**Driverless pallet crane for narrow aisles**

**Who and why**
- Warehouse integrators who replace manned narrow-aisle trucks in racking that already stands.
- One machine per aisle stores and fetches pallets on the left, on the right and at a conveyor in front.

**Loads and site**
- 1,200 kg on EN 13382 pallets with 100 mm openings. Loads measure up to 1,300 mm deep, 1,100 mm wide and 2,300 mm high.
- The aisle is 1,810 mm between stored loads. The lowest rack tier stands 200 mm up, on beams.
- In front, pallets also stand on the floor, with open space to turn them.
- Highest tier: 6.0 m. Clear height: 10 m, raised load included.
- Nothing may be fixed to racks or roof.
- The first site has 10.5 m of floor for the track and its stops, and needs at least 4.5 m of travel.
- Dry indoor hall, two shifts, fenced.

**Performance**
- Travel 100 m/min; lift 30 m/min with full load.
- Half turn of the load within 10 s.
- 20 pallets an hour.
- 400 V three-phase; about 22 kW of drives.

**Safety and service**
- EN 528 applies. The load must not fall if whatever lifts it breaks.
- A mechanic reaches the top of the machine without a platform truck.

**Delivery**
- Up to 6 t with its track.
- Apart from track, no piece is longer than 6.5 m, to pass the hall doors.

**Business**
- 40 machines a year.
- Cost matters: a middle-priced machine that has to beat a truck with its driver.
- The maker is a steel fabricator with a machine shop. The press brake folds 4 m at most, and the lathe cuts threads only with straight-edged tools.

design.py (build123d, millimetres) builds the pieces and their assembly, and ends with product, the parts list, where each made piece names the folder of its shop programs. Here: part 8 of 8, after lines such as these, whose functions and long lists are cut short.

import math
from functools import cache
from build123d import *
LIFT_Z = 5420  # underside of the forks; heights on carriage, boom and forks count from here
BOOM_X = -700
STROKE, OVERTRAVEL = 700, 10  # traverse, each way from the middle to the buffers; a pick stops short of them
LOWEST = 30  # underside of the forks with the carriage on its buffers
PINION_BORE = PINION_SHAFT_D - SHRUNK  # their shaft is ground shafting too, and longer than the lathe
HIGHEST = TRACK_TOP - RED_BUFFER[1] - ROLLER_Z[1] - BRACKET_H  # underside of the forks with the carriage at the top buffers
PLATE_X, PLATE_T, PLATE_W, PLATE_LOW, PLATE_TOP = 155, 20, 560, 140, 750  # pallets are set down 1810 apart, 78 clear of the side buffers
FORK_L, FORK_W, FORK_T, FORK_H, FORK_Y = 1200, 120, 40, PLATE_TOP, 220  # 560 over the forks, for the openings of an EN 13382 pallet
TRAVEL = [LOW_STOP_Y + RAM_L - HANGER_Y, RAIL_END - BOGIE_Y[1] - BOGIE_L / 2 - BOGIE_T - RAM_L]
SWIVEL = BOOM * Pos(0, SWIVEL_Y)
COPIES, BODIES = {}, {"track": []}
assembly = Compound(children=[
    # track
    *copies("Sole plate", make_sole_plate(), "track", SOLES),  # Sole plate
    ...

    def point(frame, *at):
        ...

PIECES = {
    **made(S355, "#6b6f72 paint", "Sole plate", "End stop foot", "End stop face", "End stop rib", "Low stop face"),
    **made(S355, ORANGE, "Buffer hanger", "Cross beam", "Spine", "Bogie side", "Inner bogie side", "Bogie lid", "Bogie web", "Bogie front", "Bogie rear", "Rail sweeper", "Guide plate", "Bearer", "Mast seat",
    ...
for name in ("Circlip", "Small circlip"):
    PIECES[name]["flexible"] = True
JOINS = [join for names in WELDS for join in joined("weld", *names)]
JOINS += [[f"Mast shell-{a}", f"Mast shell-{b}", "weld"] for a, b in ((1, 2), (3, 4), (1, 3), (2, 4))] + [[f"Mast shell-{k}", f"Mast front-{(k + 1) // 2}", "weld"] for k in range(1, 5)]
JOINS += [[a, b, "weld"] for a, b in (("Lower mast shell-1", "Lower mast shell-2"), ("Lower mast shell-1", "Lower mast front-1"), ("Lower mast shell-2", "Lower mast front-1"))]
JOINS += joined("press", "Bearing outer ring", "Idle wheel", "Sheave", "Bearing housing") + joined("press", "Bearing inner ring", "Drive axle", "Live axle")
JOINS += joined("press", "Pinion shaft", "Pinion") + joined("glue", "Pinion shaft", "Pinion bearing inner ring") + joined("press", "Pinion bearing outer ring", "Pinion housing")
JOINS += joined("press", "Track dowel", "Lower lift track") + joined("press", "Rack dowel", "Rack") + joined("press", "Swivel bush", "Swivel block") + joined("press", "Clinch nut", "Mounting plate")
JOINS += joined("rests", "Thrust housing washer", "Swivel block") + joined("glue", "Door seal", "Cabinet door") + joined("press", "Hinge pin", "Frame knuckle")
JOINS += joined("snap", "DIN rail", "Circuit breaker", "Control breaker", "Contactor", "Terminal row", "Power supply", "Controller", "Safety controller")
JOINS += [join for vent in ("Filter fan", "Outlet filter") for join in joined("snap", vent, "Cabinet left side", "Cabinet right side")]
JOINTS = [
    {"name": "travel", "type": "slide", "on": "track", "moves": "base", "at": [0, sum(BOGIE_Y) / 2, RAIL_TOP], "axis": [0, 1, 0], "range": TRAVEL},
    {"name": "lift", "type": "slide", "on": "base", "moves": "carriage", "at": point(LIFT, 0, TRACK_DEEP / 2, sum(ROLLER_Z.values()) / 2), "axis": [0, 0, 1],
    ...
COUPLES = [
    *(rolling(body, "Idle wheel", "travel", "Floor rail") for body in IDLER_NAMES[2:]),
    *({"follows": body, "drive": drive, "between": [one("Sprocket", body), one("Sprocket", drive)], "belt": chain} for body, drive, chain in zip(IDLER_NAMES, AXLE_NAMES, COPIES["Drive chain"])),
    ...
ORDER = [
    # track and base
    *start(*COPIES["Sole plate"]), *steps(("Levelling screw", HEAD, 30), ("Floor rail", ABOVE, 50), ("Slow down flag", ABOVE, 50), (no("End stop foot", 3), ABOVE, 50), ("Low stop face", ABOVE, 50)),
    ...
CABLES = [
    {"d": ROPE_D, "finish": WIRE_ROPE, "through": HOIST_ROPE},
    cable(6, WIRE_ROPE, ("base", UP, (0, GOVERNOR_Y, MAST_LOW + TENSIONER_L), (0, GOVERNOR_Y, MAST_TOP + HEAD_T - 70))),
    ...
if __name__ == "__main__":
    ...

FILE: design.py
    product = {
        "name": "Trilateral stacker crane",
        "yearly": 40,
        "pieces": PIECES,
        "bodies": BODIES,
        "joins": JOINS,
        "joints": JOINTS,
        "couples": COUPLES,
        "stops": [{"joint": "travel", "at": TRAVEL[0], "between": ["Hydraulic buffer-3", "Low stop face-1"]}, {"joint": "travel", "at": TRAVEL[1], "between": ["Hydraulic buffer-1", "End stop face-1"]},
                  {"joint": "lift", "at": LOWEST - LIFT_Z, "between": ["Carriage sill-1", "Large buffer-1"]}, {"joint": "lift", "at": HIGHEST - LIFT_Z, "between": ["Short bracket rib-1", "Top buffer-1"]},
                  {"joint": "traverse", "at": -STROKE - BOOM_X, "between": ["Stop bar-1", "Traverse buffer-1"]}, {"joint": "traverse", "at": STROKE - BOOM_X, "between": ["Stop bar-1", "Traverse buffer-3"]},
                  {"joint": "swivel", "at": 0, "between": ["Fork plate-1", "Swivel bumper-2"]}, {"joint": "swivel", "at": -180, "between": ["Fork plate-1", "Swivel bumper-1"]}],
        # lift: 98 N m x 22 x 0.92 on the drum, in two falls, and 630 mm/s at 63 Hz with 1000 kg; traverse: 5.1 N m x 31.5 x 0.92 on the pinions; swivel: 2.56 N m x 300 x 0.85
        # travel: 20 N m x 12.5 x 0.95 on a wheel of 280, twice; the left motor is named for both
        "drives": [{"joint": "travel", "by": ["Travel motor stator-1", "Travel motor rotor-1"], "rated": 3390, "peak": 5000, "speed": 1667, "brake": True},
                   {"joint": "lift", "by": ["Hoist motor stator-1", "Hoist motor rotor-1"], "rated": 27300, "peak": 41000, "speed": 500, "brake": True},
                   {"joint": "traverse", "by": ["Traverse motor stator-1", "Traverse motor rotor-1"], "rated": 2340, "peak": 3500, "speed": 293, "brake": True},
                   {"joint": "swivel", "by": ["Swivel motor stator-1", "Swivel motor rotor-1"], "rated": 650, "peak": 975, "speed": 27, "brake": True}],
        "tools": [{"on": "Fork-1", "at": point(SWIVEL, PLATE_X + PLATE_T + FORK_T + FORK_L / 2, 0, FORK_T), "payload_kg": 1200}],
        "carries": [{"on": ["Fork-1", "Fork-2"], "newtons": 11770}],
        "stands": False,
        "mounted": [*COPIES["Sole plate"], *COPIES["End stop foot"], *COPIES["Slow down flag"], "Conductor rail-1"],  # anchored in the floor slab; the anchors aren't drawn
        "cables": CABLES,
        "order": ORDER,
        "tolerances": {"Pinion": {"features": [{"at": [0, 0, 0], "d": PINION_BORE, "size": "H6"}]}, "together": [["Rack", "Rack beam"]]},
        "show": [{"move": {"travel": 2900, "lift": -1700}, "seconds": 2}, {"move": {"traverse": 2 * STROKE - OVERTRAVEL}, "seconds": 1}, {"move": {"lift": -1600}, "seconds": 0.4}, {"move": {"traverse": OVERTRAVEL}, "seconds": 1},
                 {"move": {"travel": 0, "lift": -4700, "traverse": STROKE, "swivel": -90}, "seconds": 2}, {"move": {"traverse": 2 * STROKE - OVERTRAVEL, "swivel": -180}, "seconds": 1}],
        "spec": {"grams": 4700000, "volts": 400, "watts": 22000},
    }
